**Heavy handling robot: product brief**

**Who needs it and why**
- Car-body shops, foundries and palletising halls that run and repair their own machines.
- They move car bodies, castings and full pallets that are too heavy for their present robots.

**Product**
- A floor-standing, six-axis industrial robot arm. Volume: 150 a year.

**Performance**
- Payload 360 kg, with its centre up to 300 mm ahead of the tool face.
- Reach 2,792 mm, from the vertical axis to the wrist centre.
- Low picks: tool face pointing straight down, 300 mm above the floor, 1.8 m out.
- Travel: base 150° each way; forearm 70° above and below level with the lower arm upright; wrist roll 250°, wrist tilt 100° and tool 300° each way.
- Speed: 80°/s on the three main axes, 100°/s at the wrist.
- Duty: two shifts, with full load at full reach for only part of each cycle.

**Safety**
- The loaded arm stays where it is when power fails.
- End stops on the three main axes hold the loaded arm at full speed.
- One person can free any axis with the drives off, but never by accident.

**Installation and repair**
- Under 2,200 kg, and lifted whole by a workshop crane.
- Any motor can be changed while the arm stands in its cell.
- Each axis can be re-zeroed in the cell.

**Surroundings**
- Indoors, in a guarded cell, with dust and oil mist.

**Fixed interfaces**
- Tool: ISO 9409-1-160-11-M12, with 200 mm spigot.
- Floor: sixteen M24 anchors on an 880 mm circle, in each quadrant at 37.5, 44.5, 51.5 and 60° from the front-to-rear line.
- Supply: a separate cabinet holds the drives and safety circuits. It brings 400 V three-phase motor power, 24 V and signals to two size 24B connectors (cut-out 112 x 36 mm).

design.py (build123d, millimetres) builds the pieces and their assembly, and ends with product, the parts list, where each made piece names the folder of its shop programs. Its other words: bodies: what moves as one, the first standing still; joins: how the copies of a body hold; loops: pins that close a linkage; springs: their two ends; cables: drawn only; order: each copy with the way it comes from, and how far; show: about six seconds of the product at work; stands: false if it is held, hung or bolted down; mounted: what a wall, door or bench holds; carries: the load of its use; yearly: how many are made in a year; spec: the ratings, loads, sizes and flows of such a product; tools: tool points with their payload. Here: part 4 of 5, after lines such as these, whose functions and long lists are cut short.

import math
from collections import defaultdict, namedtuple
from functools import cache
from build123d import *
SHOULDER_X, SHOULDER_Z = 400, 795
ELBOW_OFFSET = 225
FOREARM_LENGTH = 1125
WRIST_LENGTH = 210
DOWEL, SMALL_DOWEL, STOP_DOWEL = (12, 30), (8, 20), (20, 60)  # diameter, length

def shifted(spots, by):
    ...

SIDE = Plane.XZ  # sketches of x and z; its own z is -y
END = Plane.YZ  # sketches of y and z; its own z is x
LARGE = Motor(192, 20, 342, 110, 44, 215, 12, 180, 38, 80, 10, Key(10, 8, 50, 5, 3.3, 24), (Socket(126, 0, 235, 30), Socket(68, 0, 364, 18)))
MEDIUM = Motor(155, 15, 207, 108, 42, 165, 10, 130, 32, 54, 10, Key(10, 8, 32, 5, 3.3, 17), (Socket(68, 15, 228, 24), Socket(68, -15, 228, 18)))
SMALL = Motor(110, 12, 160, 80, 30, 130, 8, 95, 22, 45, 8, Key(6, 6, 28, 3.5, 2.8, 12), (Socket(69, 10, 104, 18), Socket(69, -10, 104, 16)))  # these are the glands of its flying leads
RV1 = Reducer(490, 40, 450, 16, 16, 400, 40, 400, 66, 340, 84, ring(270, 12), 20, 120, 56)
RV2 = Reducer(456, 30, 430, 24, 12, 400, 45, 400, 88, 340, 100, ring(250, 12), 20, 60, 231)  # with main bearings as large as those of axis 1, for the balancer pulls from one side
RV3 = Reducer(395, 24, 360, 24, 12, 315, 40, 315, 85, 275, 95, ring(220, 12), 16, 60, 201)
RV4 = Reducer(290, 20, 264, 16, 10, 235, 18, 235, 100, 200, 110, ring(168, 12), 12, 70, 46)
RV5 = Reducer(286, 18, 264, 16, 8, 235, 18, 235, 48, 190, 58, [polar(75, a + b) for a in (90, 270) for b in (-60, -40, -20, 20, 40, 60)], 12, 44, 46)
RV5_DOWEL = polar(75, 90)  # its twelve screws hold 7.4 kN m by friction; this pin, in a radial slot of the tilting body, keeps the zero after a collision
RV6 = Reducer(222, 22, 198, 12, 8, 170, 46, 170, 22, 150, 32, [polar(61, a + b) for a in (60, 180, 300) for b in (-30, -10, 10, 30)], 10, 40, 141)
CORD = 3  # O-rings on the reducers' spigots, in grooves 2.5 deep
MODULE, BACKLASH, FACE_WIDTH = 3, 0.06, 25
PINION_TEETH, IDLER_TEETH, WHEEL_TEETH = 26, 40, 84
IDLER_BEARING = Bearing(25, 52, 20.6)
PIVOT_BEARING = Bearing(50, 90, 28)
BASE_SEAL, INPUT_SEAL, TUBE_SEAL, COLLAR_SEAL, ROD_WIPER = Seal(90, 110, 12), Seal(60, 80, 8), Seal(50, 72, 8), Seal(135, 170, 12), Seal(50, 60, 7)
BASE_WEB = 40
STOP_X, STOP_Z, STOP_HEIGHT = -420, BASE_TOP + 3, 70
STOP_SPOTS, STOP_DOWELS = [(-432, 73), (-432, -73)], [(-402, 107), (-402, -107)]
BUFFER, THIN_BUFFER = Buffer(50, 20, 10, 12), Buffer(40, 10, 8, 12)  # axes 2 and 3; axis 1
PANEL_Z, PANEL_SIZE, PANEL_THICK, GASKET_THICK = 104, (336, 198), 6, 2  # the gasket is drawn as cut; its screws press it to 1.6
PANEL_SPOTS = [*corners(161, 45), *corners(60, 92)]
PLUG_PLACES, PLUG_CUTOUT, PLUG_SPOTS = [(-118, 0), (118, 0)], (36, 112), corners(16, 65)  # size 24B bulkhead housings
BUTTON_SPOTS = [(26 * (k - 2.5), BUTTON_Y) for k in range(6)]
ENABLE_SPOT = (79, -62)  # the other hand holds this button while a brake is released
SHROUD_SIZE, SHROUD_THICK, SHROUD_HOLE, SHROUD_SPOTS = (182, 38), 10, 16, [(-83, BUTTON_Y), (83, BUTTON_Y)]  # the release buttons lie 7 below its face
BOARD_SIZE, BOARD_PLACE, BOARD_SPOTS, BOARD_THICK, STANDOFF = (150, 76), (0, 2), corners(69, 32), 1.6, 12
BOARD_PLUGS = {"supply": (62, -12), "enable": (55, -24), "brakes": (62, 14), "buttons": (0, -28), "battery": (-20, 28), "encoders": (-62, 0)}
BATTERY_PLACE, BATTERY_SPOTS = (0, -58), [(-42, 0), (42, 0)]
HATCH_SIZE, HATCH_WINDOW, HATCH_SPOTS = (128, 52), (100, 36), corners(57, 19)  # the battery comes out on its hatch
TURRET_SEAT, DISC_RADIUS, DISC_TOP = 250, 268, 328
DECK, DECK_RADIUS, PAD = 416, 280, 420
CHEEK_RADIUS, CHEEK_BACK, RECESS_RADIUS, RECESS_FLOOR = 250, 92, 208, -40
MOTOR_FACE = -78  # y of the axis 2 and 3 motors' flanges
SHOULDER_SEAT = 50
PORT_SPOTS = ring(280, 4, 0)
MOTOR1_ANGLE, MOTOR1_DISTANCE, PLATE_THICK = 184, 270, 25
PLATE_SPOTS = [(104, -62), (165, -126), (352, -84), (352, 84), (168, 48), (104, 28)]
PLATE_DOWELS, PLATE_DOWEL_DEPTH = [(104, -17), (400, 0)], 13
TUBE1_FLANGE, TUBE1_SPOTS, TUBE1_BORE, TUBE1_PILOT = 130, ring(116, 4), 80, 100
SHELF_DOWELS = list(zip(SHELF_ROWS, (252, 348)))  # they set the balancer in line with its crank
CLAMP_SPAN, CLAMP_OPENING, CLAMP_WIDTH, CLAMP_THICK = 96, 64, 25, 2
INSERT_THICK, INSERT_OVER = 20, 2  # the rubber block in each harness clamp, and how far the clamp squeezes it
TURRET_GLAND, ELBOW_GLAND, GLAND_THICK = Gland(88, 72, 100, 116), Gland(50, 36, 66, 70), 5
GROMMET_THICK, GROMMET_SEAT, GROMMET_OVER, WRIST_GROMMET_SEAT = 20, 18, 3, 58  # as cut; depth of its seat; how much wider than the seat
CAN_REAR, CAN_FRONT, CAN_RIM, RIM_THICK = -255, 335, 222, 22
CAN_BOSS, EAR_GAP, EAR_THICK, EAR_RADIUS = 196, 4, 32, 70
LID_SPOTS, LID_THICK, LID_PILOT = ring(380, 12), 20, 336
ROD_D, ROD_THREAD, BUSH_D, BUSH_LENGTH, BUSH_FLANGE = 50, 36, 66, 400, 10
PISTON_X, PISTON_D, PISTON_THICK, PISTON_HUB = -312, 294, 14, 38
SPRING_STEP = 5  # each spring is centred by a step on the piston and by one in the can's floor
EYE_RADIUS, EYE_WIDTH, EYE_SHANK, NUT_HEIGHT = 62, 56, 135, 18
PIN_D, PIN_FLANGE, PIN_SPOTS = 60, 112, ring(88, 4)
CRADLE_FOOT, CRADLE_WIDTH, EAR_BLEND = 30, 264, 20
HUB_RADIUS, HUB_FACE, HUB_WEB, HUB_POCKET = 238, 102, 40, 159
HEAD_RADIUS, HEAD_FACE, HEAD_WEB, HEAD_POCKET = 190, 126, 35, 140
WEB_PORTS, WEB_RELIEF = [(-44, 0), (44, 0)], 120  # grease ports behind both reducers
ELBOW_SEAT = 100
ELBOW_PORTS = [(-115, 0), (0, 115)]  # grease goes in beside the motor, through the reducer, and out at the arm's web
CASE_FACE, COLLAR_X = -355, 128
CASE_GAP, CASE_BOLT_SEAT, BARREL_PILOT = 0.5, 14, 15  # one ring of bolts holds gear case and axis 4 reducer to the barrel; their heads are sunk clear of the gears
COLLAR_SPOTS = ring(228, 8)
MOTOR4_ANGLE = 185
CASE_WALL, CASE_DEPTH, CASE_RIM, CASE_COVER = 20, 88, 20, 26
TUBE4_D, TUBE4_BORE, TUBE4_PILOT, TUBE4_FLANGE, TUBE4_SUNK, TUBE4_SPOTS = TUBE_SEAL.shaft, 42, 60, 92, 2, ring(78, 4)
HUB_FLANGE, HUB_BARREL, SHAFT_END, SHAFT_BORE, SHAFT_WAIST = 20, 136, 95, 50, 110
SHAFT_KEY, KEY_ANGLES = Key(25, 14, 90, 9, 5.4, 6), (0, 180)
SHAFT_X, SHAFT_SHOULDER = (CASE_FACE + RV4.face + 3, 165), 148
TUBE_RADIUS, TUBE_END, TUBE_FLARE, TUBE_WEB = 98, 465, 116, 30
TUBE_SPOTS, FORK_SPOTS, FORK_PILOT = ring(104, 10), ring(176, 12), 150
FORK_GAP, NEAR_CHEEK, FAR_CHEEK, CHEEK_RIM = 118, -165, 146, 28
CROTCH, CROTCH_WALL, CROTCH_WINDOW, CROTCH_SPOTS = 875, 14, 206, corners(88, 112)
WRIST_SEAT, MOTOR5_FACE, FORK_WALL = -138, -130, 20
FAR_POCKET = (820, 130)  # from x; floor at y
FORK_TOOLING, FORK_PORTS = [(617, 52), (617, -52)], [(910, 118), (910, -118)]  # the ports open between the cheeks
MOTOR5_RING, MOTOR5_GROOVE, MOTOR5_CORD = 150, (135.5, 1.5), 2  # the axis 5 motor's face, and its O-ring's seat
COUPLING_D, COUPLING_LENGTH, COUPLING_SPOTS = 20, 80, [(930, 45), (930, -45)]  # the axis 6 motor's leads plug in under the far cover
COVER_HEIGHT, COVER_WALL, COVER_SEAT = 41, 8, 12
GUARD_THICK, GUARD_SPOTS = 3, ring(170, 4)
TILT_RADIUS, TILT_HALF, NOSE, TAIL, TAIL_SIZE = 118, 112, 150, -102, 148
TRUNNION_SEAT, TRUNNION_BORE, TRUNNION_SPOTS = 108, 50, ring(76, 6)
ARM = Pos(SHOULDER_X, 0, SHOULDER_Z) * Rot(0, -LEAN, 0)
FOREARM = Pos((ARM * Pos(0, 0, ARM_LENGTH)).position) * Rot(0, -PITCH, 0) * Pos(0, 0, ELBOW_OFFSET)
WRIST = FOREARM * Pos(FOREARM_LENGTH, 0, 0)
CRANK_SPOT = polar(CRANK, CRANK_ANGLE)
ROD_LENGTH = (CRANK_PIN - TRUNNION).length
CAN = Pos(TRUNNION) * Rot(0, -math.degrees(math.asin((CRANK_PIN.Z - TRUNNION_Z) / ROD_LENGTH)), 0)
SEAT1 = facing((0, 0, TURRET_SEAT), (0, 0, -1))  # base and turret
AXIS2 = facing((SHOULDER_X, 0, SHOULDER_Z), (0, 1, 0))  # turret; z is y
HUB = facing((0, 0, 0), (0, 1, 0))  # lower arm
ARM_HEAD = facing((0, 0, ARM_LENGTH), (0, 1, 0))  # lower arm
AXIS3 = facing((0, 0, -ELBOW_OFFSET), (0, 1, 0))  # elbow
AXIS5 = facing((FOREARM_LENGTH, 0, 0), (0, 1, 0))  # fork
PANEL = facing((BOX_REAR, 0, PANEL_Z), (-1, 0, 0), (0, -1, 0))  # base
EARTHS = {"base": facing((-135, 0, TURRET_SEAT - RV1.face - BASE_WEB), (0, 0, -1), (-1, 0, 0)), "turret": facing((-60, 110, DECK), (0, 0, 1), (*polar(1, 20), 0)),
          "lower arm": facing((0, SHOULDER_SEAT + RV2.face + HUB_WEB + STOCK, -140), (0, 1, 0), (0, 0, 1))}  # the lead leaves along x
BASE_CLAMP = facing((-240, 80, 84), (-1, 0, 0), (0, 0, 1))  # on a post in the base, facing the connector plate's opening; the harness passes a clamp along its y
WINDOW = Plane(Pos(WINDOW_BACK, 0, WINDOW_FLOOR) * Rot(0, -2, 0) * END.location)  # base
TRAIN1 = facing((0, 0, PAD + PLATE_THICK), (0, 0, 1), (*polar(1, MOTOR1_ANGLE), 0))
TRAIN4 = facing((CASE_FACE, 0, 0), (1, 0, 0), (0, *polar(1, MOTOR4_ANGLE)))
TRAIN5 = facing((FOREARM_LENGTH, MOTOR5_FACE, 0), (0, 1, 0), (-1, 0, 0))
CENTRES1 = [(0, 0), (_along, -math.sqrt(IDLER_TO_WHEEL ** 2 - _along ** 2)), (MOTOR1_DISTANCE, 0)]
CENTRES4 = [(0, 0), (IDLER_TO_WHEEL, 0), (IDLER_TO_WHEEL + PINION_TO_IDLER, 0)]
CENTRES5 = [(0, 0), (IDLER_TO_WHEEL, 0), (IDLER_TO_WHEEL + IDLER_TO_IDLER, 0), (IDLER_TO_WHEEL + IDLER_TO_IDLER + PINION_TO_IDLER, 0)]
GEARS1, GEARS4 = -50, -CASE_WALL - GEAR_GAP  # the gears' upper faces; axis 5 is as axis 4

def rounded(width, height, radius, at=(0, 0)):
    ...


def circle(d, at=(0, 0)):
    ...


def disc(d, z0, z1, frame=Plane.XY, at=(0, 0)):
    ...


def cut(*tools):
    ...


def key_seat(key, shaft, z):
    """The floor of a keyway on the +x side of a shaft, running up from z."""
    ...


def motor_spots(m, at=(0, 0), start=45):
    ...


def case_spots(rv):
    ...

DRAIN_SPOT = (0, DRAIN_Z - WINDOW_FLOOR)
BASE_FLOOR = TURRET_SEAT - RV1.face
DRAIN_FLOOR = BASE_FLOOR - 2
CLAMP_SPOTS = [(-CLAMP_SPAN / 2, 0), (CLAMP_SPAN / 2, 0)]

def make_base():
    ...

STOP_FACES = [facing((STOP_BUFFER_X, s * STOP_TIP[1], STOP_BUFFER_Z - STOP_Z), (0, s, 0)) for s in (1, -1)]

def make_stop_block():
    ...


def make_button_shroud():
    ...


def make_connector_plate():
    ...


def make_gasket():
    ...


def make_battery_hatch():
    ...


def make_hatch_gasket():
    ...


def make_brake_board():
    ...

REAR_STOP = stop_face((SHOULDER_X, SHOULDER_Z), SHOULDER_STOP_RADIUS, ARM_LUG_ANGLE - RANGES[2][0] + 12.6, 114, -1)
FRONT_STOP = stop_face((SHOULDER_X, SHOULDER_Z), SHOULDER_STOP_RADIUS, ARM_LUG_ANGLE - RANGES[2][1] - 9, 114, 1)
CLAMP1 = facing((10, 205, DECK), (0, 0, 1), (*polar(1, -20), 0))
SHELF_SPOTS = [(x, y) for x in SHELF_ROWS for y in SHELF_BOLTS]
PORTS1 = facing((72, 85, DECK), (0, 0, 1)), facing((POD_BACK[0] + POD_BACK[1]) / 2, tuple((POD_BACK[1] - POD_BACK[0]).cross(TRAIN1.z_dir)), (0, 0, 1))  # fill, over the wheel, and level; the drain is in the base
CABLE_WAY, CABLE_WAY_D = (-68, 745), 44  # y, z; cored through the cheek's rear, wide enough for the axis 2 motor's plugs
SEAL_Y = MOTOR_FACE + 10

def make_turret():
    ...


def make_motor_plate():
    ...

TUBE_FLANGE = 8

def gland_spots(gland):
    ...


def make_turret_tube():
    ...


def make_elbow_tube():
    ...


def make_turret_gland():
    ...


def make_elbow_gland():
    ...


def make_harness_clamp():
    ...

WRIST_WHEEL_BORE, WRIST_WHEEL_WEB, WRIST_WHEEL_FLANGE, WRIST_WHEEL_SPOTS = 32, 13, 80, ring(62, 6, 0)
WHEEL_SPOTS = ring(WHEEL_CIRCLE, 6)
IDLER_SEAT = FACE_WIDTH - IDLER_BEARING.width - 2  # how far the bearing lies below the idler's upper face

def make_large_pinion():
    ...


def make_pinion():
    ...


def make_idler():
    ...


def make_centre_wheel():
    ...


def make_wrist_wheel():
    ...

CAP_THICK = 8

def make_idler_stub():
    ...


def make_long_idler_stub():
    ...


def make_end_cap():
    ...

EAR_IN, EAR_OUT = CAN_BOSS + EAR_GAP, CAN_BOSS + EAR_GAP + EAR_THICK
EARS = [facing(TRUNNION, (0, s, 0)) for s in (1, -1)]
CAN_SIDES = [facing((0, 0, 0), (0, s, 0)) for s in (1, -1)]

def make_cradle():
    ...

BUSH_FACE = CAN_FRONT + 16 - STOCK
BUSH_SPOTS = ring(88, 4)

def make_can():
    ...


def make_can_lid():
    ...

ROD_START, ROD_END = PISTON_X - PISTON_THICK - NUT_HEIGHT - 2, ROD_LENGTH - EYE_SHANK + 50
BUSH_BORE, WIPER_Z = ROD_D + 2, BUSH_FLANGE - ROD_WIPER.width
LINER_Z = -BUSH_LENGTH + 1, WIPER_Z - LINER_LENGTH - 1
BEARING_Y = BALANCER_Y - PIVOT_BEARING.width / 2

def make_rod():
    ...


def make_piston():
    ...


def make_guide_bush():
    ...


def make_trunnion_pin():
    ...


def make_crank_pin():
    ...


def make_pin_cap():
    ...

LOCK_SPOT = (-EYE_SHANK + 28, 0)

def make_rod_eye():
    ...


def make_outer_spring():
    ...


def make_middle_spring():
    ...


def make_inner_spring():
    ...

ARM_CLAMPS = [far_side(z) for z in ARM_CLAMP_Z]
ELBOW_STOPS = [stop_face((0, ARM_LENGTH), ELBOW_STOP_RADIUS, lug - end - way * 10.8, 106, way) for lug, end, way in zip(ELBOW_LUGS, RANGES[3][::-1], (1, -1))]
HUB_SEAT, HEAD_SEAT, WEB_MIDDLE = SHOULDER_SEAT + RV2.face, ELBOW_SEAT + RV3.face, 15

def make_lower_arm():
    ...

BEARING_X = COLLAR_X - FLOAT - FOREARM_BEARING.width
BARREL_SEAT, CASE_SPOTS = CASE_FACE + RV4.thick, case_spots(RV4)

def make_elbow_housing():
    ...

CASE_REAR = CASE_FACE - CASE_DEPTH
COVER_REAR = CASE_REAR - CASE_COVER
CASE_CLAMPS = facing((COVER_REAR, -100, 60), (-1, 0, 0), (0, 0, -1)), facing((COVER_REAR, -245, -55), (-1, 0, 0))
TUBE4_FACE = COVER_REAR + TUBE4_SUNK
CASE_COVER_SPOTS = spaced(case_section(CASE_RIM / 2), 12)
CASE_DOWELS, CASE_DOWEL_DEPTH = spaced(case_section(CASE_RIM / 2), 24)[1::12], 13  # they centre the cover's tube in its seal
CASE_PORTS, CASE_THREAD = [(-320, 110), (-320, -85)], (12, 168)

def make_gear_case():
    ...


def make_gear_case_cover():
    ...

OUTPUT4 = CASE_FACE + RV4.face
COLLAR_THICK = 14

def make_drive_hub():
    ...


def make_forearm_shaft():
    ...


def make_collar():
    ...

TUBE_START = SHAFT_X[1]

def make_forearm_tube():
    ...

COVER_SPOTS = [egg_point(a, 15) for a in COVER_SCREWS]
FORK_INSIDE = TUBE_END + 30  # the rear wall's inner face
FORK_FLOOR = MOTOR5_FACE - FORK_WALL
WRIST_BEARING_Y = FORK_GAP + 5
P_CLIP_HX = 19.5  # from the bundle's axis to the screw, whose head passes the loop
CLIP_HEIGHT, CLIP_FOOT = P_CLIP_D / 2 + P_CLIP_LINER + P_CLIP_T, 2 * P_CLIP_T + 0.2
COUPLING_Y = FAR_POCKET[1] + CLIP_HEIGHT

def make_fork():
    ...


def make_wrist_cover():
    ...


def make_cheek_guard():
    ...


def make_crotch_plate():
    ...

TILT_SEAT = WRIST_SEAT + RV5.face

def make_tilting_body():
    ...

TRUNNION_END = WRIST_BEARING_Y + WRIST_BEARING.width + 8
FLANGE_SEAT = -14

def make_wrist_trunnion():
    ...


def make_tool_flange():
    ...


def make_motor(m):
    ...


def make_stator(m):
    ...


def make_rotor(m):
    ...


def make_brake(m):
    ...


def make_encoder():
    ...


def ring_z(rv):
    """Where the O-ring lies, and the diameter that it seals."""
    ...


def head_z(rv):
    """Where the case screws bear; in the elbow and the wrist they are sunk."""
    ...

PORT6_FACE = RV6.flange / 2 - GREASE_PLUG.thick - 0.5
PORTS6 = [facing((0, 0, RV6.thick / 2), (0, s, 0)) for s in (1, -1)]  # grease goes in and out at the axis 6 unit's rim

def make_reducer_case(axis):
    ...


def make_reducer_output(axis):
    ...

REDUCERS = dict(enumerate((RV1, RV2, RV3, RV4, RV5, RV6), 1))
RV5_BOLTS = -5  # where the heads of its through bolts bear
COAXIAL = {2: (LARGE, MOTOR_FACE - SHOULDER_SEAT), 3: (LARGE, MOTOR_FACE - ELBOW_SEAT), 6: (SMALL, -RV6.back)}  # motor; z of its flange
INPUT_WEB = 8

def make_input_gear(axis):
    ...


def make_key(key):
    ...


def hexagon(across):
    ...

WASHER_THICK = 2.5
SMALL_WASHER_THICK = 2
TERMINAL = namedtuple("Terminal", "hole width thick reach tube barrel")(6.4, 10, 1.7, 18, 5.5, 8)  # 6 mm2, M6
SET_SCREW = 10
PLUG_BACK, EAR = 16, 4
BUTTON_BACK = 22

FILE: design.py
@cache
def make_standoff():
    with BuildPart() as standoff:
        extrude(hexagon(5.5), STANDOFF)
        add(disc(3, -6, 0))
        cut(disc(3, STANDOFF - 6, STANDOFF))
    return standoff.part


# ================================================================ harness
# Each motor has a power cable (U, V, W, earth, brake pair) and an encoder cable (data, 5 V, battery, winding temperature). All are robot cable for
# 360 degrees of twist a metre. Between its fixings axis 1 asks 230, axis 4 330 and axis 5 310; over axes 2 and 3 the bundle bends in a free loop.
MOTORS = {1: LARGE, 2: LARGE, 3: LARGE, 4: MEDIUM, 5: MEDIUM, 6: SMALL}
POWER_D, ENCODER_D = {LARGE: 14, MEDIUM: 10, SMALL: 9}, 7
LANES = {1: ((-21, -14), (-7, -14)), 2: ((7, -14), (21, -14)), 3: ((-21, 14), (-21, 0)), 4: ((-7, 0), (-7, 14)), 5: ((21, 0), (21, 14)), 6: ((7, 14), (7, 0))}
FRAMES = {"base": Location(), "turret": Location(), "lower arm": ARM, "elbow": FOREARM, "forearm": FOREARM, "wrist": FOREARM}
X, Y, Z = Vector(1, 0, 0), Vector(0, 1, 0), Vector(0, 0, 1)


def clamped(body, pad, way=1):
    return body, pad.from_local_coords((0, 0, CLAMP_OPENING / 2)), pad.y_dir * way, pad.x_dir


# The runs of the bundle: the lane that lies on their middle, then (body, point, heading), and in a clamp the direction of its feet.
# A loop lies free in the base before the first clamp, so that the connector plate draws out 300 mm for wiring, for the clamp's screws and for the board's fuse.
SERVICE_LOOP = [("base", (-325, -85, 85), (0.88, -0.46, -0.1)), ("base", (-205, -195, 66), X), ("base", (-125, -115, 60), Y), ("base", (-205, -32, 70), (-0.85, 0.5, 0.1))]
BASE_RUN = (0, 0), [*SERVICE_LOOP, clamped("base", BASE_CLAMP), ("base", (-180, 184, 64), X), ("base", (-52, 74, 50), (0.57, -0.82, 0)), ("base", (0, 0, 140), Z),
                    ("turret", (0, 0, PAD - 30), Z, X), ("turret", (0, 0, PAD + 14), Z)]

ARM_RUN = (0, 0), [("turret", (0, 75, 510), Y), clamped("turret", CLAMP1), ("turret", (110, 400, 485), (0.65, 0.7, 0.3)), ("turret", (300, 535, 600), (0.65, 0.25, 0.7)), ("turret", (SHOULDER_X, 555, SHOULDER_Z), (0.2, 0, 1)),
                   clamped("lower arm", ARM_CLAMPS[0]), ("lower arm", (0, 527, 570), (0, -0.12, 1)), ("lower arm", (0, 490, 780), (0, -0.22, 1)), clamped("lower arm", ARM_CLAMPS[1]),
                   ("elbow", (0, 400, -ELBOW_OFFSET), Z), ("elbow", (-220, 380, 20), (-1, -0.1, 0.25)), ("elbow", (-505, 150, 62), (-0.1, -1, 0)), clamped("elbow", CASE_CLAMPS[0])]
ELBOW_RUN = (0, 0), [clamped("elbow", CASE_CLAMPS[1]), ("elbow", (-501, -245, -140), -Z), ("elbow", (-410, -255, -230), X)]
WRIST_RUN = (14, 7), [("elbow", (-570, -175, 55), (-1, 0, -0.1)), ("elbow", (-640, -90, 25), (0, 1, -0.3)), ("elbow", (-565, 0, 0), X), ("elbow", (COVER_REAR, 0, 0), X), ("elbow", (OUTPUT4 - 10, 0, 0), X),
                      ("forearm", (TUBE_START + 30, 0, 0), X), ("forearm", (FORK_INSIDE + GLAND_THICK, 0, 0), X)]
RUNS = {1: [BASE_RUN], 2: [BASE_RUN], 3: [BASE_RUN, ARM_RUN, ELBOW_RUN], 4: [BASE_RUN, ARM_RUN, ELBOW_RUN], 5: [BASE_RUN, ARM_RUN, WRIST_RUN], 6: [BASE_RUN, ARM_RUN, WRIST_RUN]}


def through_cheek(z):
    return [("turret", (45, -55, z - 125), (0.1, -0.15, 1)), ("turret", (135, CABLE_WAY[0], z), X), ("turret", (200, CABLE_WAY[0], z), X), ("turret", (270, -135, z - 5), -Y)]


def under_cover(side):
    return [("forearm", (595, 50, 38 * side), (1, 0.65, 0.3 * side)), ("forearm", (670, 128, 58 * side), (0.65, 0.75, 0)), ("forearm", (765, 163, 50 * side), X)]


# From the bundle to each motor: power, encoder.
BRANCHES = {
    1: ([("turret", (-35, -70, 570), (-0.15, -0.55, 0.8)), ("turret", (-105, -140, 670), (-0.9, -0.15, 0.35))], [("turret", (-20, -60, 620), (-0.3, -0.35, 0.9)), ("turret", (-145, -110, 795), (-0.85, 0.1, 0.5))]),
    2: ([*through_cheek(CABLE_WAY[1] + 5), ("turret", (275, -260, 670), (0.2, -0.6, -0.75)), ("turret", (345, -313, 610), X)],
        [*through_cheek(CABLE_WAY[1] - 9), ("turret", (285, -390, 730), (0.3, -0.9, -0.3)), ("turret", (360, -442, 685), X)]),
    3: ([("elbow", (-230, -360, -170), (0.8, -0.35, 0.5)), ("elbow", (-90, -375, -116), X), ("elbow", (125, -320, -114), (1, 0.15, 0)), ("elbow", (185, -313, -170), -Z)],
        [("elbow", (-230, -380, -180), (0.8, -0.45, 0.5)), ("elbow", (-90, -405, -120), (1, -0.15, 0)), ("elbow", (60, -436, -123), (1, -0.15, -0.1)), ("elbow", (115, -442, -180), -Z)]),
    4: ([("elbow", (-200, -266, -215), (1, 0, 0.25))], [("elbow", (-200, -296, -215), (1, -0.1, 0.25))]),
    5: ([], []),
    6: (under_cover(-1), under_cover(1))}


def stations(runs):
    """Where the bundle passes: body, the lane on its middle, and a frame with the lanes in x and y, which twists only to lie square in a clamp."""
    before, across = X, Y
    for middle, run in runs:
        for body, point, ahead, *feet in run:
            here = FRAMES[body] * Pos(point)
            ahead, *feet = [(here * Pos(Vector(way).normalized())).position - here.position for way in (ahead, *feet)]
            across, before = across - (before + ahead) * (across.dot(ahead) / (1 + before.dot(ahead))), ahead
            if feet:
                across = max((side * way for side in (feet[0], ahead.cross(feet[0])) for way in (1, -1)), key=across.dot)
            yield body, middle, Plane(here.position, across, ahead).location


def station_at(place):
    return min((frame for axis in (3, 6) for _, _, frame in stations(RUNS[axis])), key=lambda frame: (frame.position - place.position).length)


def cable_d(axis, kind):
    return ENCODER_D if kind else POWER_D[MOTORS[axis]]


# Rubber grips the cables in each clamp, and at the end of each bore that they twist in, where screws squeeze it against a shoulder by a sixth of its bulk or more.
# Every hole is slit to the edge, so that it goes over a harness with its plugs on.
SLIT = 0.6


def lane_holes(axes, middle=(0, 0)):
    return [(cable_d(axis, kind), (u - middle[0], v - middle[1])) for axis in axes for kind, (u, v) in enumerate(LANES[axis])]


def slit_sketch(blank, holes):
    with BuildSketch() as rubber:
        add(blank)
        add([circle(d, at) for d, at in holes], mode=Mode.SUBTRACT)
        with Locations(*[(u, v + math.copysign(30, v)) for _, (u, v) in holes]):
            Rectangle(SLIT, 60, mode=Mode.SUBTRACT)
    return rubber.sketch


TURRET_GROMMET = circle(TURRET_GLAND.seat + GROMMET_OVER), lane_holes(LANES)
ELBOW_GROMMET = circle(ELBOW_GLAND.seat + GROMMET_OVER), lane_holes((5, 6), WRIST_RUN[0])
WRIST_GROMMET = circle(WRIST_GROMMET_SEAT + GROMMET_OVER), [(cable_d(6, kind), (0, gland.y)) for kind, gland in enumerate(SMALL.sockets)]
CLAMP_INSERT = rounded(CLAMP_OPENING + INSERT_OVER, CLAMP_OPENING + INSERT_OVER, 5), lane_holes(LANES)


def slit_piece(shape, thick):
    with BuildPart() as rubber:
        extrude(slit_sketch(*shape), thick)
    return rubber.part


@cache
def make_turret_grommet():
    return slit_piece(TURRET_GROMMET, GROMMET_THICK)


@cache
def make_elbow_grommet():
    return slit_piece(ELBOW_GROMMET, GROMMET_THICK)


@cache
def make_wrist_grommet():
    return slit_piece(WRIST_GROMMET, GROMMET_THICK)


@cache
def make_clamp_insert():
    return slit_piece(CLAMP_INSERT, INSERT_THICK)


# ================================================================ where every copy sits, and the order of assembly
PLACES, BODIES, JOINS = defaultdict(list), defaultdict(list), []
FLOOR, STAND = Location(), Rot(0, 0, -90)  # the links are laid out facing +x; the robot stands facing -y


def on(frame, z=0, at=(0, 0), way=1, spin=0):
    """A place in a frame; way -1 turns it over about its x."""
    return (frame if isinstance(frame, Location) else frame.location) * Pos(*at, z) * Rot(0, 0, spin) * Rot(90 - 90 * way, 0, 0)


def fit(piece, body, *places):
    """Notes copies of a piece on a body, and gives their names."""
    names = [f"{piece}-{len(PLACES[piece]) + k + 1}" for k in range(len(places))]
    PLACES[piece] += places
    BODIES[body] += names
    return names


def place_of(copy):
    piece, _, number = copy.rpartition("-")
    return PLACES[piece][int(number) - 1]


def heading(place, vector=(0, 0, 1)):
    return [round(v, 6) for v in (STAND * place * Pos(vector)).position - (STAND * place).position]


def spot(place, at=(0, 0, 0)):
    return [round(v, 4) for v in (STAND * place * Pos(at)).position]


def copies(piece):
    return [STAND * place for place in PLACES[piece]]


def put(names, travel, way=1, along=None):
    """They come along the first one's z, from its + or - side."""
    return {"put": names, "from": heading(along or place_of(names[0]), (0, 0, way)), "travel": travel}


def group(name, steps, along, travel, way=1):
    return [{"group": name, "steps": steps}, put(["@" + name], travel, way, along)]


def screws(piece, body, frame, z, spots, way=1):
    return put(fit(piece, body, *[on(frame, z, p, way) for p in spots]), int(piece.rpartition("x")[2]) + 5)


def pressed(copy, into):
    JOINS.append([copy, into, "press"])


def bearing(name, place, inner_body, outer_body, shaft=None, housing=None):
    rings = fit(f"{name} inner ring", inner_body, place) + fit(f"{name} outer ring", outer_body, place)
    for copy, seat in zip(rings, (shaft, housing)):
        if seat:
            pressed(copy, seat)
    return rings


def seal(name, body, place, housing, travel, way=1):
    ring_copy = fit(name, body, place)
    pressed(ring_copy[0], housing)
    return put(ring_copy, travel, way)


def washers(body, frame, z, spots, way=1):
    return put(fit("Washer M10", body, *[on(frame, z, p, way) for p in spots]), 15)


def dowels(pin, body, frame, z, spots, into, way=1):
    """They are pressed in down to z."""
    pins = fit(f"Dowel {pin[0]}x{pin[1]}", body, *[on(frame, z, p, way) for p in spots])
    for copy in pins:
        pressed(copy, into)
    return put(pins, pin[1])


def harness_clamp(body, pad, travel=CLAMP_OPENING + 6):
    place = FRAMES[body] * on(pad)
    insert, clamp = fit("Clamp insert", body, on(station_at(place), -INSERT_THICK / 2)), fit("Harness clamp", body, place)
    JOINS.append([*insert, *clamp, "clamp"])
    return [put(insert, 10, along=place), put(clamp, travel), screws("Button screw M6x12", body, place, CLAMP_THICK, CLAMP_SPOTS)]


def grommet(piece, body, place, bore, way=1):
    copy = fit(piece, body, place)
    pressed(copy[0], bore)
    return put(copy, 25, way)


def gland(name, size, body, mouth, bore, screw="Button screw M6x12"):
    """The grommet, turned to the bundle's lanes, then its plate and screws; the mouth's z points out of the seat."""
    lanes = station_at(mouth)
    seen = lanes.inverse() * mouth
    way = round(Plane(seen).z_dir.Z)
    start = seen.position.Z + (-GROMMET_SEAT if way > 0 else GROMMET_SEAT - GROMMET_THICK)
    return [grommet(f"{name} grommet", body, on(lanes, start), bore, way), put(fit(f"{name} gland", body, mouth), 10), screws(screw, body, mouth, GLAND_THICK, gland_spots(size))]


def buffers(body, *faces, piece="Buffer"):
    return [put(fit(piece, body, face), BUFFER.stud + 3) for face in faces]


MOTOR_PLACES = {}
MOTOR_NAMES = {LARGE: "Large motor", MEDIUM: "Medium motor", SMALL: "Small motor"}
CARRIERS = {1: "turret", 2: "turret", 3: "elbow", 4: "elbow", 5: "forearm", 6: "wrist"}  # of each axis's motor and reducer case
DRIVEN = {1: "base", 2: "lower arm", 3: "lower arm", 4: "forearm", 5: "wrist", 6: "flange"}  # of each reducer's output
OUTPUTS = {2: ARM * on(HUB, SHOULDER_SEAT), 3: ARM * on(ARM_HEAD, ELBOW_SEAT)}


def motor(axis, place, shaft, pinion_piece=None):
    """The motor with its key and pinion, built aside and screwed on; shaft: the rotor's place."""
    m, body, rotor = MOTORS[axis], CARRIERS[axis], f"axis {axis} rotor"
    name, MOTOR_PLACES[axis] = MOTOR_NAMES[m], place
    unit = fit(name, body, place) + fit(f"{name} stator", body, place) + fit(f"{name} brake", body, place) + fit(f"{name} encoder", body, on(place, m.length)) + fit(f"{name} rotor", rotor, shaft)
    steps = [{"put": unit}, put(fit(f"{name} key", rotor, shaft * key_seat(m.key, m.shaft, -m.key.start - m.key.length).location), 10)]
    if pinion_piece:
        steps += [put(fit(pinion_piece, rotor, shaft), m.shaft_length, -1), *end_cap(rotor, on(shaft, -m.shaft_length - 1, way=-1))]
    bolts = {LARGE: "Cap screw M12x40", MEDIUM: "Cap screw M10x30", SMALL: "Cap screw M8x25"}[m]
    return [*group(f"axis {axis} motor", steps, place, 300), screws(bolts, body, place, m.flange, motor_spots(m))]


def end_cap(body, place):
    return [put(fit("End cap", body, place), 10), screws("Sunk screw M10x30", body, place, CAP_THICK, [(0, 0)])]


def reducer(axis, seat, shaft):
    """The unit with its O-ring, as a group's steps; shaft: its input gear's place."""
    rv, body = REDUCERS[axis], CARRIERS[axis]
    unit = fit(f"Axis {axis} reducer case", body, seat) + fit(f"Axis {axis} reducer output", DRIVEN[axis], OUTPUTS.get(axis, seat))
    unit += fit(f"Axis {axis} input gear", f"axis {axis} rotor" if axis in COAXIAL else f"axis {axis} wheel", shaft)
    groove, sealed = ring_z(rv)
    return [{"put": unit}, put(fit(f"O-ring {sealed - 5}x{CORD}", body, on(seat, groove)), 70, 1 if rv is RV5 else -1)]


def input_screw(axis, seat):
    m, flange = COAXIAL[axis]
    return screws({10: "Cap screw M10x30", 8: "Cap screw M8x25"}[m.end_screw], f"axis {axis} rotor", seat, flange + m.shaft_length + 1 + INPUT_WEB, [(0, 0)]) | {"travel": 200}


def phases(centres):
    """How far each gear of a train is turned, so that its teeth mesh with those before."""
    counts, turns = [WHEEL_TEETH, *[IDLER_TEETH] * (len(centres) - 2), PINION_TEETH], [0]
    for k in range(1, len(centres)):
        toward = math.degrees(math.atan2(centres[k][1] - centres[k - 1][1], centres[k][0] - centres[k - 1][0]))
        turns.append((toward + 180 - (180 - (toward - turns[-1]) * counts[k - 1]) / counts[k]) % (360 / counts[k]))
    return turns


def idler(body, carrier, train, wall, gears, at, spin, stub_piece, screw):
    """A stub in the wall, the gear on its double-row bearing, a washer and a screw."""
    low = gears - IDLER_SEAT - IDLER_BEARING.width
    stub_copy, gear_copy = fit(stub_piece, carrier, on(train, wall, at)), fit("Idler", body, on(train, gears, at, spin=spin))
    rings = bearing("Idler bearing", on(train, low, at), carrier, body, housing=gear_copy[0])
    return [put(stub_copy, 10, -1), *group(body, [{"put": gear_copy}, put(rings, 30, -1)], train, 30, -1),
            put(fit("Large washer", carrier, on(train, low, at, -1)), 10), screws(screw, carrier, train, low - WASHER_THICK, [at], -1)]


def plugs(body, frame, z, spots, way=1):
    return put(fit("Grease plug", body, *[on(frame, z, p, way) for p in spots]), 12)


def earth(body, link):
    place = link * on(EARTHS[body])
    return [put(fit("Ring terminal", body, place), 8), screws("Cap screw M6x10", body, place, TERMINAL.thick, [(0, 0)])]


PLATE = on(PANEL, GASKET_THICK)
BOARD = on(PLATE, -STANDOFF, BOARD_PLACE, -1)
HATCH_PLACE = on(PLATE, PANEL_THICK + GASKET_THICK, BATTERY_PLACE)


def base_steps():
    panel, board, board_spots = PLATE, BOARD, shifted(BOARD_SPOTS, BOARD_PLACE)
    plate = [{"put": fit("Connector plate", "base", panel)},
             put(fit("Connector", "base", *[on(panel, PANEL_THICK, p) for p in PLUG_PLACES]), 25),
             screws("Cap screw M4x10", "base", panel, PANEL_THICK + EAR, [p for at in PLUG_PLACES for p in shifted(PLUG_SPOTS, at)]),
             put(fit("Release button", "base", *[on(panel, PANEL_THICK, p) for p in (*BUTTON_SPOTS, ENABLE_SPOT)]), 25),
             put(fit("Button nut", "base", *[on(panel, 0, p, -1) for p in (*BUTTON_SPOTS, ENABLE_SPOT)]), 20),
             put(fit("Button shroud", "base", on(panel, PANEL_THICK)), 10), screws("Cap screw M4x16", "base", panel, PANEL_THICK + SHROUD_THICK, SHROUD_SPOTS),
             put(fit("Standoff", "base", *[on(panel, 0, p, -1) for p in board_spots]), 10),
             put(fit("Brake board", "base", board), 10), screws("Cap screw M3x6", "base", board, BOARD_THICK, BOARD_SPOTS)]
    first = [{"put": fit("Base", "base", FLOOR)}, seal("Base seal", "base", on(FLOOR, DRAIN_FLOOR - BASE_SEAL.width - 1), "Base-1", 20),
             put(fit("Access plug", "base", on(WINDOW, 0, DRAIN_SPOT)), 18), *harness_clamp("base", BASE_CLAMP, 280)]
    block = on(FLOOR, STOP_Z)
    stop = [dowels(STOP_DOWEL, "base", block, -STOP_DOWEL[1] / 2, STOP_DOWELS, "Base-1"),
            *group("stop", [{"put": fit("Stop block", "base", block)}, *buffers("base", *[block * on(face) for face in STOP_FACES], piece="Thin buffer")], FLOOR, 40),
            screws("Cap screw M16x90", "base", block, STOP_HEIGHT, STOP_SPOTS)]
    hatch = [{"put": fit("Battery hatch", "base", HATCH_PLACE)}, put(fit("Battery", "base", on(HATCH_PLACE, way=-1)), 10), screws("Cap screw M4x10", "base", HATCH_PLACE, -EAR, BATTERY_SPOTS, -1)]
    last = [put(fit("Gasket", "base", on(PANEL)), 10), *group("connector plate", plate, panel, 50), screws("Button screw M6x16", "base", panel, PANEL_THICK, PANEL_SPOTS),
            put(fit("Hatch gasket", "base", on(HATCH_PLACE, -GASKET_THICK)), 10), *group("battery hatch", hatch, panel, 30), screws("Cap screw M4x16", "base", HATCH_PLACE, PANEL_THICK, HATCH_SPOTS)]
    return first + earth("base", FLOOR) + stop, last


def turret_steps():
    turns, seat = phases(CENTRES1), on(SEAT1)
    wheel = on(TRAIN1, GEARS1)
    unit = [*reducer(1, seat, on(TRAIN1, TURRET_SEAT - TRAIN1.origin.Z, way=-1)), put(fit("Centre wheel", "axis 1 wheel", wheel), 20), screws("Sunk screw M8x30", "axis 1 wheel", wheel, 0, WHEEL_SPOTS)]
    turret = [{"put": fit("Turret", "turret", FLOOR)}, dowels(DOWEL, "turret", TRAIN1, -PLATE_THICK - PLATE_DOWEL_DEPTH, PLATE_DOWELS, "Turret-1"),
              dowels(DOWEL, "turret", FLOOR, PAD - DOWEL[1] / 2, SHELF_DOWELS, "Turret-1"),
              *group("axis 1 reducer", unit, seat, 170), screws("Cap screw M16x70", "turret", seat, RV1.thick, case_spots(RV1))]
    plate = [{"put": fit("Motor plate", "turret", on(TRAIN1))},
             *idler("axis 1 idler", "turret", on(TRAIN1), -PLATE_THICK, GEARS1, CENTRES1[1], turns[1], "Long idler stub", "Button screw M10x70")]
    steps = [*group("turret", turret, FLOOR, 130), screws("Cap screw M20x70", "base", FLOOR, BASE_FLOOR - BASE_WEB, RV1.out_spots, -1),
             put(fit("Turret tube", "turret", on(FLOOR, PAD)), 290), screws("Cap screw M6x20", "turret", FLOOR, PAD + TUBE_FLANGE, TUBE1_SPOTS),
             *gland("Turret", TURRET_GLAND, "turret", on(FLOOR, PAD + TUBE_FLANGE), "Turret tube-1"), *harness_clamp("turret", CLAMP1),
             *group("motor plate", plate, FLOOR, 70), screws("Cap screw M10x40", "turret", TRAIN1, 0, PLATE_SPOTS),
             *buffers("turret", on(FRONT_STOP), on(REAR_STOP)), plugs("turret", AXIS2, RECESS_FLOOR, PORT_SPOTS, -1),
             *[plugs("turret", port, 0, [(0, 0)]) for port in PORTS1], *earth("turret", FLOOR)]
    drive = motor(1, on(TRAIN1, 0, CENTRES1[2], spin=135), on(TRAIN1, 0, CENTRES1[2], spin=turns[2]), "Large pinion")
    return steps, drive


def coaxial_steps(axis, frame, seat_z, housing, bolts, spin):
    """Axes 2 and 3: seal, reducer and motor on one line."""
    rv, body, seat = REDUCERS[axis], CARRIERS[axis], on(frame, seat_z)
    return [seal("Input seal", body, on(frame, SEAL_Y), housing, 25, -1), *group(f"axis {axis} reducer", reducer(axis, seat, seat), seat, 230),
            screws(bolts, body, seat, head_z(rv), case_spots(rv)), *motor(axis, on(frame, MOTOR_FACE, way=-1, spin=spin), on(frame, MOTOR_FACE, way=-1)), input_screw(axis, seat)]


def arm_steps():
    arm = [{"put": fit("Lower arm", "lower arm", ARM)}, *buffers("lower arm", *[ARM * on(face) for face in ELBOW_STOPS]),
           plugs("lower arm", ARM * on(HUB), HUB_SEAT + WEB_MIDDLE, WEB_PORTS), plugs("lower arm", ARM * on(ARM_HEAD), HEAD_SEAT + WEB_MIDDLE, WEB_PORTS),
           put(fit("Access plug", "lower arm", ARM * on(HUB, HUB_SEAT + WEB_MIDDLE), ARM * on(ARM_HEAD, HEAD_SEAT + WEB_MIDDLE)), 18), *earth("lower arm", ARM),
           *[step for pad in ARM_CLAMPS for step in harness_clamp("lower arm", pad)]]
    return [*group("lower arm", arm, on(AXIS2), 80), screws("Cap screw M20x70", "lower arm", ARM * on(HUB), HUB_SEAT + HUB_WEB, RV2.out_spots)]


SPRING_NAMES = "Outer spring", "Middle spring", "Inner spring"


def balancer_steps():
    # The springs go in at their free length; a guarded press pushes piston and lid home. The crank pin is chilled in nitrogen and slid in
    line, crank = CAN * on(END), ARM * on(HUB, 0, (CRANK_SPOT[0], -CRANK_SPOT[1]))
    eye = CAN * Pos(ROD_LENGTH, 0, 0) * on(HUB)
    rod = [{"put": fit("Rod", "rod", on(line, ROD_START))}, put(fit("Piston", "rod", on(line, PISTON_X)), 90, -1),
           put(fit("Rod nut", "rod", on(line, PISTON_X - PISTON_THICK - NUT_HEIGHT)), 50, -1)]
    lid = on(line, CAN_REAR)
    face = on(line, BUSH_FACE)
    guide, liners = fit("Guide bush", "can", face), fit("Wrapped bush", "can", *[on(face, z) for z in LINER_Z])
    for liner in liners:
        pressed(liner, guide[0])
    guide = [{"put": guide}, put(liners[:1], 50, -1), put(liners[1:], 55), seal("Rod wiper", "can", on(face, WIPER_Z), guide[0], 15)]
    can = [{"put": fit("Can", "can", CAN)}, *group("guide", guide, line, BUSH_LENGTH + 10), screws("Cap screw M8x20", "can", line, BUSH_FACE + BUSH_FLANGE, BUSH_SPOTS),
           *[put(bearing("Pivot bearing", CAN * on(side, CAN_BOSS - PIVOT_BEARING.width), "turret", "can", housing="Can-1"), 30) for side in CAN_SIDES],
           *[put(fit(name, "can", on(line, PISTON_X + k * SPRING_STEP)), 660, -1) for k, name in enumerate(SPRING_NAMES)], *group("piston", rod, line, 920, -1),
           put(fit("Can lid", "can", lid), 120, -1), screws("Cap screw M12x40", "can", lid, -LID_THICK, LID_SPOTS, -1),
           put(fit("Rod eye", "rod", eye), 60, along=line), put(fit("Set screw", "rod", on(eye, ROD_THREAD / 2 + SET_SCREW, LOCK_SPOT)), 15)]
    steps = [put(fit("Cradle", "turret", FLOOR), 20), screws("Cap screw M20x60", "turret", FLOOR, PAD + CRADLE_FOOT, SHELF_SPOTS), *group("balancer", can, line, 1000, -1)]
    for ear in EARS:
        steps += [put(fit("Trunnion pin", "turret", on(ear)), 75), screws("Cap screw M10x30", "turret", ear, EAR_OUT + 14, PIN_SPOTS)]
    pin = fit("Crank pin", "lower arm", crank)
    pressed(pin[0], "Lower arm-1")
    return [*steps, put(pin, 160), put(bearing("Pivot bearing", on(crank, BEARING_Y), "lower arm", "rod", housing="Rod eye-1"), 50),
            put(fit("Pin cap", "lower arm", on(crank, BEARING_Y + PIVOT_BEARING.width)), 25), screws("Cap screw M12x30", "lower arm", crank, BEARING_Y + PIVOT_BEARING.width + 8, [(0, 0)])]

def elbow_steps():
    line, train, turns = FOREARM * on(END), FOREARM * on(TRAIN4), phases(CENTRES4)
    shaft, hub = fit("Forearm shaft", "forearm", line), fit("Drive hub", "forearm", line)
    pressed(hub[0], shaft[0])
    spindle = [{"put": shaft}, *[put(fit("Shaft key", "forearm", on(line, spin=a) * key_seat(SHAFT_KEY, SHAFT_END, SHAFT_X[0] + SHAFT_KEY.start).location), 15) for a in KEY_ANGLES], put(hub, 115, -1)]
    collar = [{"put": fit("Collar", "elbow", line)}, seal("Collar seal", "elbow", on(line, COLLAR_X + COLLAR_THICK + COLLAR_SEAL.width, way=-1), "Collar-1", 20, -1)]
    seat, wheel, axis, bolt_seat = on(line, CASE_FACE), on(train, GEARS4 - FACE_WIDTH, way=-1), FOREARM * on(AXIS3), CASE_FACE - CASE_BOLT_SEAT
    unit = [*reducer(4, seat, train), seal("Tube seal", "forearm", on(line, OUTPUT4 - 3.5, way=-1), "Axis 4 reducer output-1", 15, -1),
            *group("forearm shaft", spindle, line, 15), screws("Cap screw M12x40", "forearm", line, OUTPUT4 + HUB_FLANGE, RV4.out_spots)]
    steps = [{"put": fit("Elbow housing", "elbow", FOREARM)}, plugs("elbow", axis, MOTOR_FACE, ELBOW_PORTS, -1), *coaxial_steps(3, axis, ELBOW_SEAT, "Elbow housing-1", "Cap screw M12x30", 0),
             *group("axis 4 unit", unit, line, 560, -1), put(bearing("Forearm bearing", on(line, BEARING_X), "forearm", "elbow", shaft=shaft[0]), 75),
             *group("collar", collar, line, 50), screws("Sunk screw M8x25", "elbow", line, COLLAR_X + COLLAR_THICK, COLLAR_SPOTS),
             put(fit("Gear case", "elbow", FOREARM), 70, -1, line), washers("elbow", line, bolt_seat, CASE_SPOTS, -1), screws("Cap screw M10x55", "elbow", line, bolt_seat - SMALL_WASHER_THICK, CASE_SPOTS, -1),
             put(fit("Centre wheel", "axis 4 wheel", wheel), 70), screws("Sunk screw M8x30", "axis 4 wheel", wheel, 0, WHEEL_SPOTS),
             *idler("axis 4 idler", "elbow", train, -CASE_WALL, GEARS4, CENTRES4[1], turns[1], "Idler stub", "Button screw M10x55"),
             *motor(4, on(train, 0, CENTRES4[2], spin=-MOTOR4_ANGLE - 90), on(train, 0, CENTRES4[2], spin=turns[2]), "Pinion"),
             dowels(SMALL_DOWEL, "elbow", line, CASE_REAR + CASE_DOWEL_DEPTH, CASE_DOWELS, "Gear case-1", -1),
             put(fit("Gear case cover", "elbow", FOREARM), 20, -1, line), screws("Cap screw M8x30", "elbow", line, CASE_REAR - 12, CASE_COVER_SPOTS, -1),
             plugs("elbow", line, COVER_REAR, CASE_PORTS, -1),
             put(fit("Elbow tube", "elbow", on(line, TUBE4_FACE, way=-1)), 230), screws("Cap screw M6x20", "elbow", line, TUBE4_FACE - TUBE_FLANGE, TUBE4_SPOTS, -1),
             *gland("Elbow", ELBOW_GLAND, "elbow", on(line, TUBE4_FACE - TUBE_FLANGE, way=-1), "Elbow tube-1"), *[step for pad in CASE_CLAMPS for step in harness_clamp("elbow", pad)]]
    head = ARM * on(ARM_HEAD)
    return [*group("elbow", steps, head, 400, -1), screws("Cap screw M16x60", "lower arm", head, HEAD_SEAT + HEAD_WEB, RV3.out_spots),
            put(fit("Forearm tube", "forearm", line), 20), screws("Cap screw M16x60", "forearm", line, TUBE_START + TUBE_WEB, TUBE_SPOTS) | {"travel": 340}]


def wrist_steps():
    line, axis, train, turns = FOREARM * on(END), FOREARM * on(AXIS5), FOREARM * on(TRAIN5), phases(CENTRES5)
    nose, crotch = WRIST * on(END, NOSE), on(line, CROTCH)
    unit = [*reducer(6, nose, nose), *motor(6, on(nose, -RV6.back, way=-1), on(nose, -RV6.back, way=-1)), input_screw(6, nose)]
    flange = on(nose, WRIST_LENGTH - NOSE)
    unit += [plugs("wrist", nose * on(side), PORT6_FACE, [(0, 0)]) for side in PORTS6]
    tilt = [{"put": fit("Tilting body", "wrist", WRIST)}, *group("axis 6 unit", unit, nose, 260), screws("Cap screw M8x30", "wrist", nose, head_z(RV6), case_spots(RV6)),
            put(fit("Tool flange", "flange", flange), 15), screws("Cap screw M10x30", "flange", flange, FLANGE_SEAT, RV6.out_spots)]
    guard, seat, wheel = FOREARM * on(SIDE, -FORK_GAP), on(axis, WRIST_SEAT), on(train, GEARS4)
    shaft = on(train, WRIST_SEAT - MOTOR5_FACE)
    drive = [*reducer(5, seat, shaft), dowels(DOWEL, "wrist", axis, TILT_SEAT - DOWEL[1] / 2, [RV5_DOWEL], "Axis 5 reducer output-1")]
    trunnion = fit("Wrist trunnion", "wrist", axis)
    support = [{"put": trunnion}, put(bearing("Wrist bearing", on(axis, WRIST_BEARING_Y), "wrist", "forearm", shaft=trunnion[0]), 40, -1),
               grommet("Wrist grommet", "wrist", on(axis, TRUNNION_SEAT), trunnion[0], -1)]
    steps = [put(fit("Fork", "forearm", FOREARM), 20, along=line), screws("Sunk screw M12x50", "forearm", line, FORK_INSIDE, FORK_SPOTS),
             *gland("Elbow", ELBOW_GLAND, "forearm", on(line, FORK_INSIDE), "Fork-1", "Button screw M6x16"),
             put(fit("Crotch plate", "forearm", crotch), 10), screws("Button screw M6x12", "forearm", crotch, GUARD_THICK, CROTCH_SPOTS),
             put(fit("Cheek guard", "forearm", guard), 10), screws("Sunk screw M5x12", "forearm", guard, GUARD_THICK, shifted(GUARD_SPOTS, (FOREARM_LENGTH, 0))),
             *group("tilting body", tilt, line, 330), *group("axis 5 reducer", drive, seat, 100, -1),
             screws("Cap screw M8x25", "forearm", seat, head_z(RV5), case_spots(RV5), -1), screws("Cap screw M12x80", "wrist", seat, RV5_BOLTS, RV5.out_spots, -1),
             *group("trunnion", support, axis, 50), screws("Sunk screw M8x55", "wrist", axis, TRUNNION_END, TRUNNION_SPOTS),
             put(fit("Wrist wheel", "axis 5 wheel", wheel), 30, -1), screws("Sunk screw M8x25", "axis 5 wheel", wheel, -FACE_WIDTH, WRIST_WHEEL_SPOTS, -1)]
    for k in (1, 2):
        steps += idler(f"axis 5 idler {k}", "forearm", train, -FORK_WALL, GEARS4, CENTRES5[k], turns[k], "Idler stub", "Button screw M10x55")
    for x, z in COUPLING_SPOTS:
        place = on(axis, FAR_POCKET[1], (x - FOREARM_LENGTH, -z), spin=180 * (z > 0))
        coupling = fit("Lead coupling", "forearm", on(place, CLIP_HEIGHT, spin=180 * (z > 0)))
        clip = [copy for part in ("band", "liner") for copy in fit(f"P-clip {part}", "forearm", on(place, spin=90))]
        JOINS.append([*coupling, clip[1], "clamp"])
        steps += [*group(coupling[0].lower(), [{"put": coupling}, put(clip, COUPLING_LENGTH, -1, line)], axis, 30), screws("Button screw M6x12", "forearm", place, CLIP_FOOT, [(0, P_CLIP_HX)])]
    steps += [put(fit(f"O-ring {MEDIUM.pilot}x{MOTOR5_CORD}", "forearm", on(train, -MOTOR5_GROOVE[1] / 2, CENTRES5[3])), 20),
              *motor(5, on(train, 0, CENTRES5[3]), on(train, 0, CENTRES5[3], spin=turns[3]), "Pinion"), *[plugs("forearm", FOREARM * on(SIDE), *row) for row in ((-FORK_FLOOR - 1, FORK_TOOLING), (FORK_GAP, FORK_PORTS, -1), (-FAR_POCKET[1], FORK_PORTS, -1))]]
    for cover in (FOREARM * on(SIDE, -NEAR_CHEEK), FOREARM * on(SIDE, -FAR_CHEEK, way=-1)):
        steps += [put(fit("Wrist cover", "forearm", cover), 45), screws("Cap screw M6x25", "forearm", cover, COVER_SEAT, COVER_SPOTS)]
    return steps


_base, _closing = base_steps()
_turret, _drive = turret_steps()
ORDER = [*_base, *_turret, *coaxial_steps(2, on(AXIS2), SHOULDER_SEAT, "Turret-1", "Cap screw M12x55", 90), *arm_steps(), *balancer_steps(), *_drive, *elbow_steps(), *wrist_steps(), *_closing]


# ================================================================ cables
def at_point(body, frame, point, ahead):
    return [body, spot(frame, point), heading(frame, Vector(ahead).normalized())]


def lane(runs, u, v):
    return [at_point(body, frame, (u - middle[0], v - middle[1], 0), Z) for body, middle, frame in stations(runs)]


def coupling_end(kind, end):
    x, z = COUPLING_SPOTS[1 - kind]
    return (x + end * COUPLING_LENGTH / 2, COUPLING_Y, z)


def at_socket(axis, kind):
    socket = MOTORS[axis].sockets[kind]
    return at_point(CARRIERS[axis], MOTOR_PLACES[axis], (socket.tip - 1, socket.y, socket.z), -X)


def motor_cable(axis, kind):
    """kind 0: power, from the right-hand connector; 1: encoder, from the left-hand one."""
    way = [at_point("base", PLATE, (PLUG_PLACES[1 - kind][0], 17 * (axis - 3.5), PANEL_THICK - PLUG_BACK), -Z), *lane(RUNS[axis], *LANES[axis][kind]),
           *[at_point(body, FRAMES[body], point, ahead) for body, point, ahead in BRANCHES[axis][kind]],
           at_point("forearm", FOREARM, coupling_end(kind, -1), X) if axis == 6 else at_socket(axis, kind)]
    return {"d": cable_d(axis, kind), "finish": "black rubber", "through": way}


def flying_lead(kind):
    """From its coupling, in a loop under the far cover that takes up axis 5, through the trunnion to the axis 6 motor."""
    side, z = 2 * kind - 1, -SMALL.sockets[kind].y
    loop = [("forearm", coupling_end(kind, 1), X), ("forearm", (FOREARM_LENGTH + 30, 164, 100 * side), X), ("forearm", (FOREARM_LENGTH + 80, 167, 55 * side), Z * -side),
            ("forearm", (FOREARM_LENGTH + 32, 170, z), -X), ("wrist", (FOREARM_LENGTH, TRUNNION_SEAT + GROMMET_THICK + 10, z), -Y)]
    return {"d": cable_d(6, kind), "finish": "black rubber", "through": [*[at_point(body, FOREARM, point, ahead) for body, point, ahead in loop], at_socket(6, kind)]}


EARTH_LOOP = [((-320, -80, 122), (0.85, -0.5, -0.1)), ((-170, -235, 104), X), ((-110, -165, 104), (-0.3, 1, 0)), ((-215, -45, 106), Y), ((-185, 0, 113), (1, 0, 0.2))]


def earth_leads():
    """From the power connector's earth pin to the base, and from the turret to the lower arm, which has no motor to earth it."""
    lug = lambda body, way: at_point(body, FRAMES[body] * on(EARTHS[body]), (TERMINAL.reach, 0, TERMINAL.tube / 2 + 0.1), X * way)
    to_base = [at_point("base", PLATE, (PLUG_PLACES[1][0], 53, PANEL_THICK - PLUG_BACK), -Z), *[at_point("base", FLOOR, *place) for place in EARTH_LOOP], lug("base", -1)]
    with_bundle = lane([BASE_RUN, ARM_RUN], *LANES[2][1])[len(BASE_RUN[1]) + 1:][:3]
    to_arm = [lug("turret", 1), *with_bundle, at_point("lower arm", ARM, (0, 440, -20), -Y), at_point("lower arm", ARM, (0, 250, -55), (0, -1, -0.4)), lug("lower arm", -1)]
    return [{"d": 5, "finish": "green rubber", "through": way} for way in (to_base, to_arm)]


def board_lead(d, start, plug, aside=(0, 0), slack=8):
    """From the back of something on the connector plate to a plug on the board."""
    a, b = (PLATE * Pos(start)).position, (BOARD * Pos(*shifted([BOARD_PLUGS[plug]], aside)[0], BOARD_THICK)).position
    bow = (a + b) / 2 + X * ((a - b).length / 2 + slack)
    return {"d": d, "finish": "grey rubber", "through": [at_point("base", FLOOR, a, X), at_point("base", FLOOR, bow, b - a), at_point("base", FLOOR, b, -X)]}


CABLES = [*[motor_cable(axis, kind) for axis in MOTORS for kind in (0, 1)], *map(flying_lead, (0, 1)), *earth_leads(),
          *[board_lead(4, (PLUG_PLACES[side][0] - math.copysign(12, PLUG_PLACES[side][0]), y, PANEL_THICK - PLUG_BACK), plug) for side, y, plug in ((1, 17, "supply"), (1, -17, "brakes"), (0, 0, "encoders"))],
          *[board_lead(1.6, (x, y - pole, PANEL_THICK - BUTTON_BACK), "buttons", (3 * (k - 2.5), pole)) for k, (x, y) in enumerate(BUTTON_SPOTS) for pole in (1.5, -1.5)],
          *[board_lead(2, (ENABLE_SPOT[0] + pole, ENABLE_SPOT[1], PANEL_THICK - BUTTON_BACK), "enable", (pole, 0)) for pole in (2.75, -2.75)],
          *[board_lead(1.6, (BOARD_PLUGS["battery"][0] + pole, BATTERY_PLACE[1], PANEL_THICK + GASKET_THICK - 20), "battery", (pole, 0), 60) for pole in (1.25, -1.25)]]


if __name__ == "__main__":
    assembly = Compound(children=[
        *[place * make_base() for place in copies("Base")],  # Base
        *[place * make_stop_block() for place in copies("Stop block")],  # Stop block
        *[place * make_connector_plate() for place in copies("Connector plate")],  # Connector plate
        *[place * make_button_shroud() for place in copies("Button shroud")],  # Button shroud
        *[place * make_gasket() for place in copies("Gasket")],  # Gasket
        *[place * make_battery_hatch() for place in copies("Battery hatch")],  # Battery hatch
        *[place * make_hatch_gasket() for place in copies("Hatch gasket")],  # Hatch gasket
        *[place * make_brake_board() for place in copies("Brake board")],  # Brake board
        *[place * make_turret() for place in copies("Turret")],  # Turret
        *[place * make_motor_plate() for place in copies("Motor plate")],  # Motor plate
        *[place * make_turret_tube() for place in copies("Turret tube")],  # Turret tube
        *[place * make_elbow_tube() for place in copies("Elbow tube")],  # Elbow tube
        *[place * make_turret_gland() for place in copies("Turret gland")],  # Turret gland
        *[place * make_elbow_gland() for place in copies("Elbow gland")],  # Elbow gland
        *[place * make_harness_clamp() for place in copies("Harness clamp")],  # Harness clamp
        *[place * make_large_pinion() for place in copies("Large pinion")],  # Large pinion
        *[place * make_pinion() for place in copies("Pinion")],  # Pinion
        *[place * make_idler() for place in copies("Idler")],  # Idler
        *[place * make_centre_wheel() for place in copies("Centre wheel")],  # Centre wheel
        *[place * make_wrist_wheel() for place in copies("Wrist wheel")],  # Wrist wheel
        *[place * make_idler_stub() for place in copies("Idler stub")],  # Idler stub
        *[place * make_long_idler_stub() for place in copies("Long idler stub")],  # Long idler stub
        *[place * make_end_cap() for place in copies("End cap")],  # End cap
        *[place * make_cradle() for place in copies("Cradle")],  # Cradle
        *[place * make_can() for place in copies("Can")],  # Can
        *[place * make_can_lid() for place in copies("Can lid")],  # Can lid
        *[place * make_rod() for place in copies("Rod")],  # Rod
        *[place * make_piston() for place in copies("Piston")],  # Piston
        *[place * make_guide_bush() for place in copies("Guide bush")],  # Guide bush
        *[place * make_trunnion_pin() for place in copies("Trunnion pin")],  # Trunnion pin
        *[place * make_crank_pin() for place in copies("Crank pin")],  # Crank pin
        *[place * make_pin_cap() for place in copies("Pin cap")],  # Pin cap
        *[place * make_rod_eye() for place in copies("Rod eye")],  # Rod eye
        *[place * make_outer_spring() for place in copies("Outer spring")],  # Outer spring
        *[place * make_middle_spring() for place in copies("Middle spring")],  # Middle spring
        *[place * make_inner_spring() for place in copies("Inner spring")],  # Inner spring
        *[place * make_turret_grommet() for place in copies("Turret grommet")],  # Turret grommet
        *[place * make_elbow_grommet() for place in copies("Elbow grommet")],  # Elbow grommet
        *[place * make_wrist_grommet() for place in copies("Wrist grommet")],  # Wrist grommet
        *[place * make_clamp_insert() for place in copies("Clamp insert")],  # Clamp insert
        *[place * make_lower_arm() for place in copies("Lower arm")],  # Lower arm
        *[place * make_elbow_housing() for place in copies("Elbow housing")],  # Elbow housing
        *[place * make_gear_case() for place in copies("Gear case")],  # Gear case
        *[place * make_gear_case_cover() for place in copies("Gear case cover")],  # Gear case cover
        *[place * make_drive_hub() for place in copies("Drive hub")],  # Drive hub
        *[place * make_forearm_shaft() for place in copies("Forearm shaft")],  # Forearm shaft
        *[place * make_collar() for place in copies("Collar")],  # Collar
        *[place * make_forearm_tube() for place in copies("Forearm tube")],  # Forearm tube
        *[place * make_fork() for place in copies("Fork")],  # Fork
        *[place * make_wrist_cover() for place in copies("Wrist cover")],  # Wrist cover
        *[place * make_cheek_guard() for place in copies("Cheek guard")],  # Cheek guard
        *[place * make_crotch_plate() for place in copies("Crotch plate")],  # Crotch plate
        *[place * make_tilting_body() for place in copies("Tilting body")],  # Tilting body
        *[place * make_wrist_trunnion() for place in copies("Wrist trunnion")],  # Wrist trunnion
        *[place * make_tool_flange() for place in copies("Tool flange")],  # Tool flange
        *[place * make_motor(LARGE) for place in copies("Large motor")],  # Large motor
        *[place * make_stator(LARGE) for place in copies("Large motor stator")],  # Large motor stator
        *[place * make_rotor(LARGE) for place in copies("Large motor rotor")],  # Large motor rotor
        *[place * make_brake(LARGE) for place in copies("Large motor brake")],  # Large motor brake
        *[place * make_encoder() for place in copies("Large motor encoder")],  # Large motor encoder
        *[place * make_key(LARGE.key) for place in copies("Large motor key")],  # Large motor key
        *[place * make_motor(MEDIUM) for place in copies("Medium motor")],  # Medium motor
        *[place * make_stator(MEDIUM) for place in copies("Medium motor stator")],  # Medium motor stator
        *[place * make_rotor(MEDIUM) for place in copies("Medium motor rotor")],  # Medium motor rotor
        *[place * make_brake(MEDIUM) for place in copies("Medium motor brake")],  # Medium motor brake
        *[place * make_encoder() for place in copies("Medium motor encoder")],  # Medium motor encoder
        *[place * make_key(MEDIUM.key) for place in copies("Medium motor key")],  # Medium motor key
        *[place * make_motor(SMALL) for place in copies("Small motor")],  # Small motor
        *[place * make_stator(SMALL) for place in copies("Small motor stator")],  # Small motor stator
        *[place * make_rotor(SMALL) for place in copies("Small motor rotor")],  # Small motor rotor
        *[place * make_brake(SMALL) for place in copies("Small motor brake")],  # Small motor brake
        *[place * make_encoder() for place in copies("Small motor encoder")],  # Small motor encoder
        *[place * make_key(SMALL.key) for place in copies("Small motor key")],  # Small motor key
        *[place * make_reducer_case(1) for place in copies("Axis 1 reducer case")],  # Axis 1 reducer case
        *[place * make_reducer_output(1) for place in copies("Axis 1 reducer output")],  # Axis 1 reducer output
        *[place * make_input_gear(1) for place in copies("Axis 1 input gear")],  # Axis 1 input gear
        *[place * make_reducer_case(2) for place in copies("Axis 2 reducer case")],  # Axis 2 reducer case
        *[place * make_reducer_output(2) for place in copies("Axis 2 reducer output")],  # Axis 2 reducer output
        *[place * make_input_gear(2) for place in copies("Axis 2 input gear")],  # Axis 2 input gear
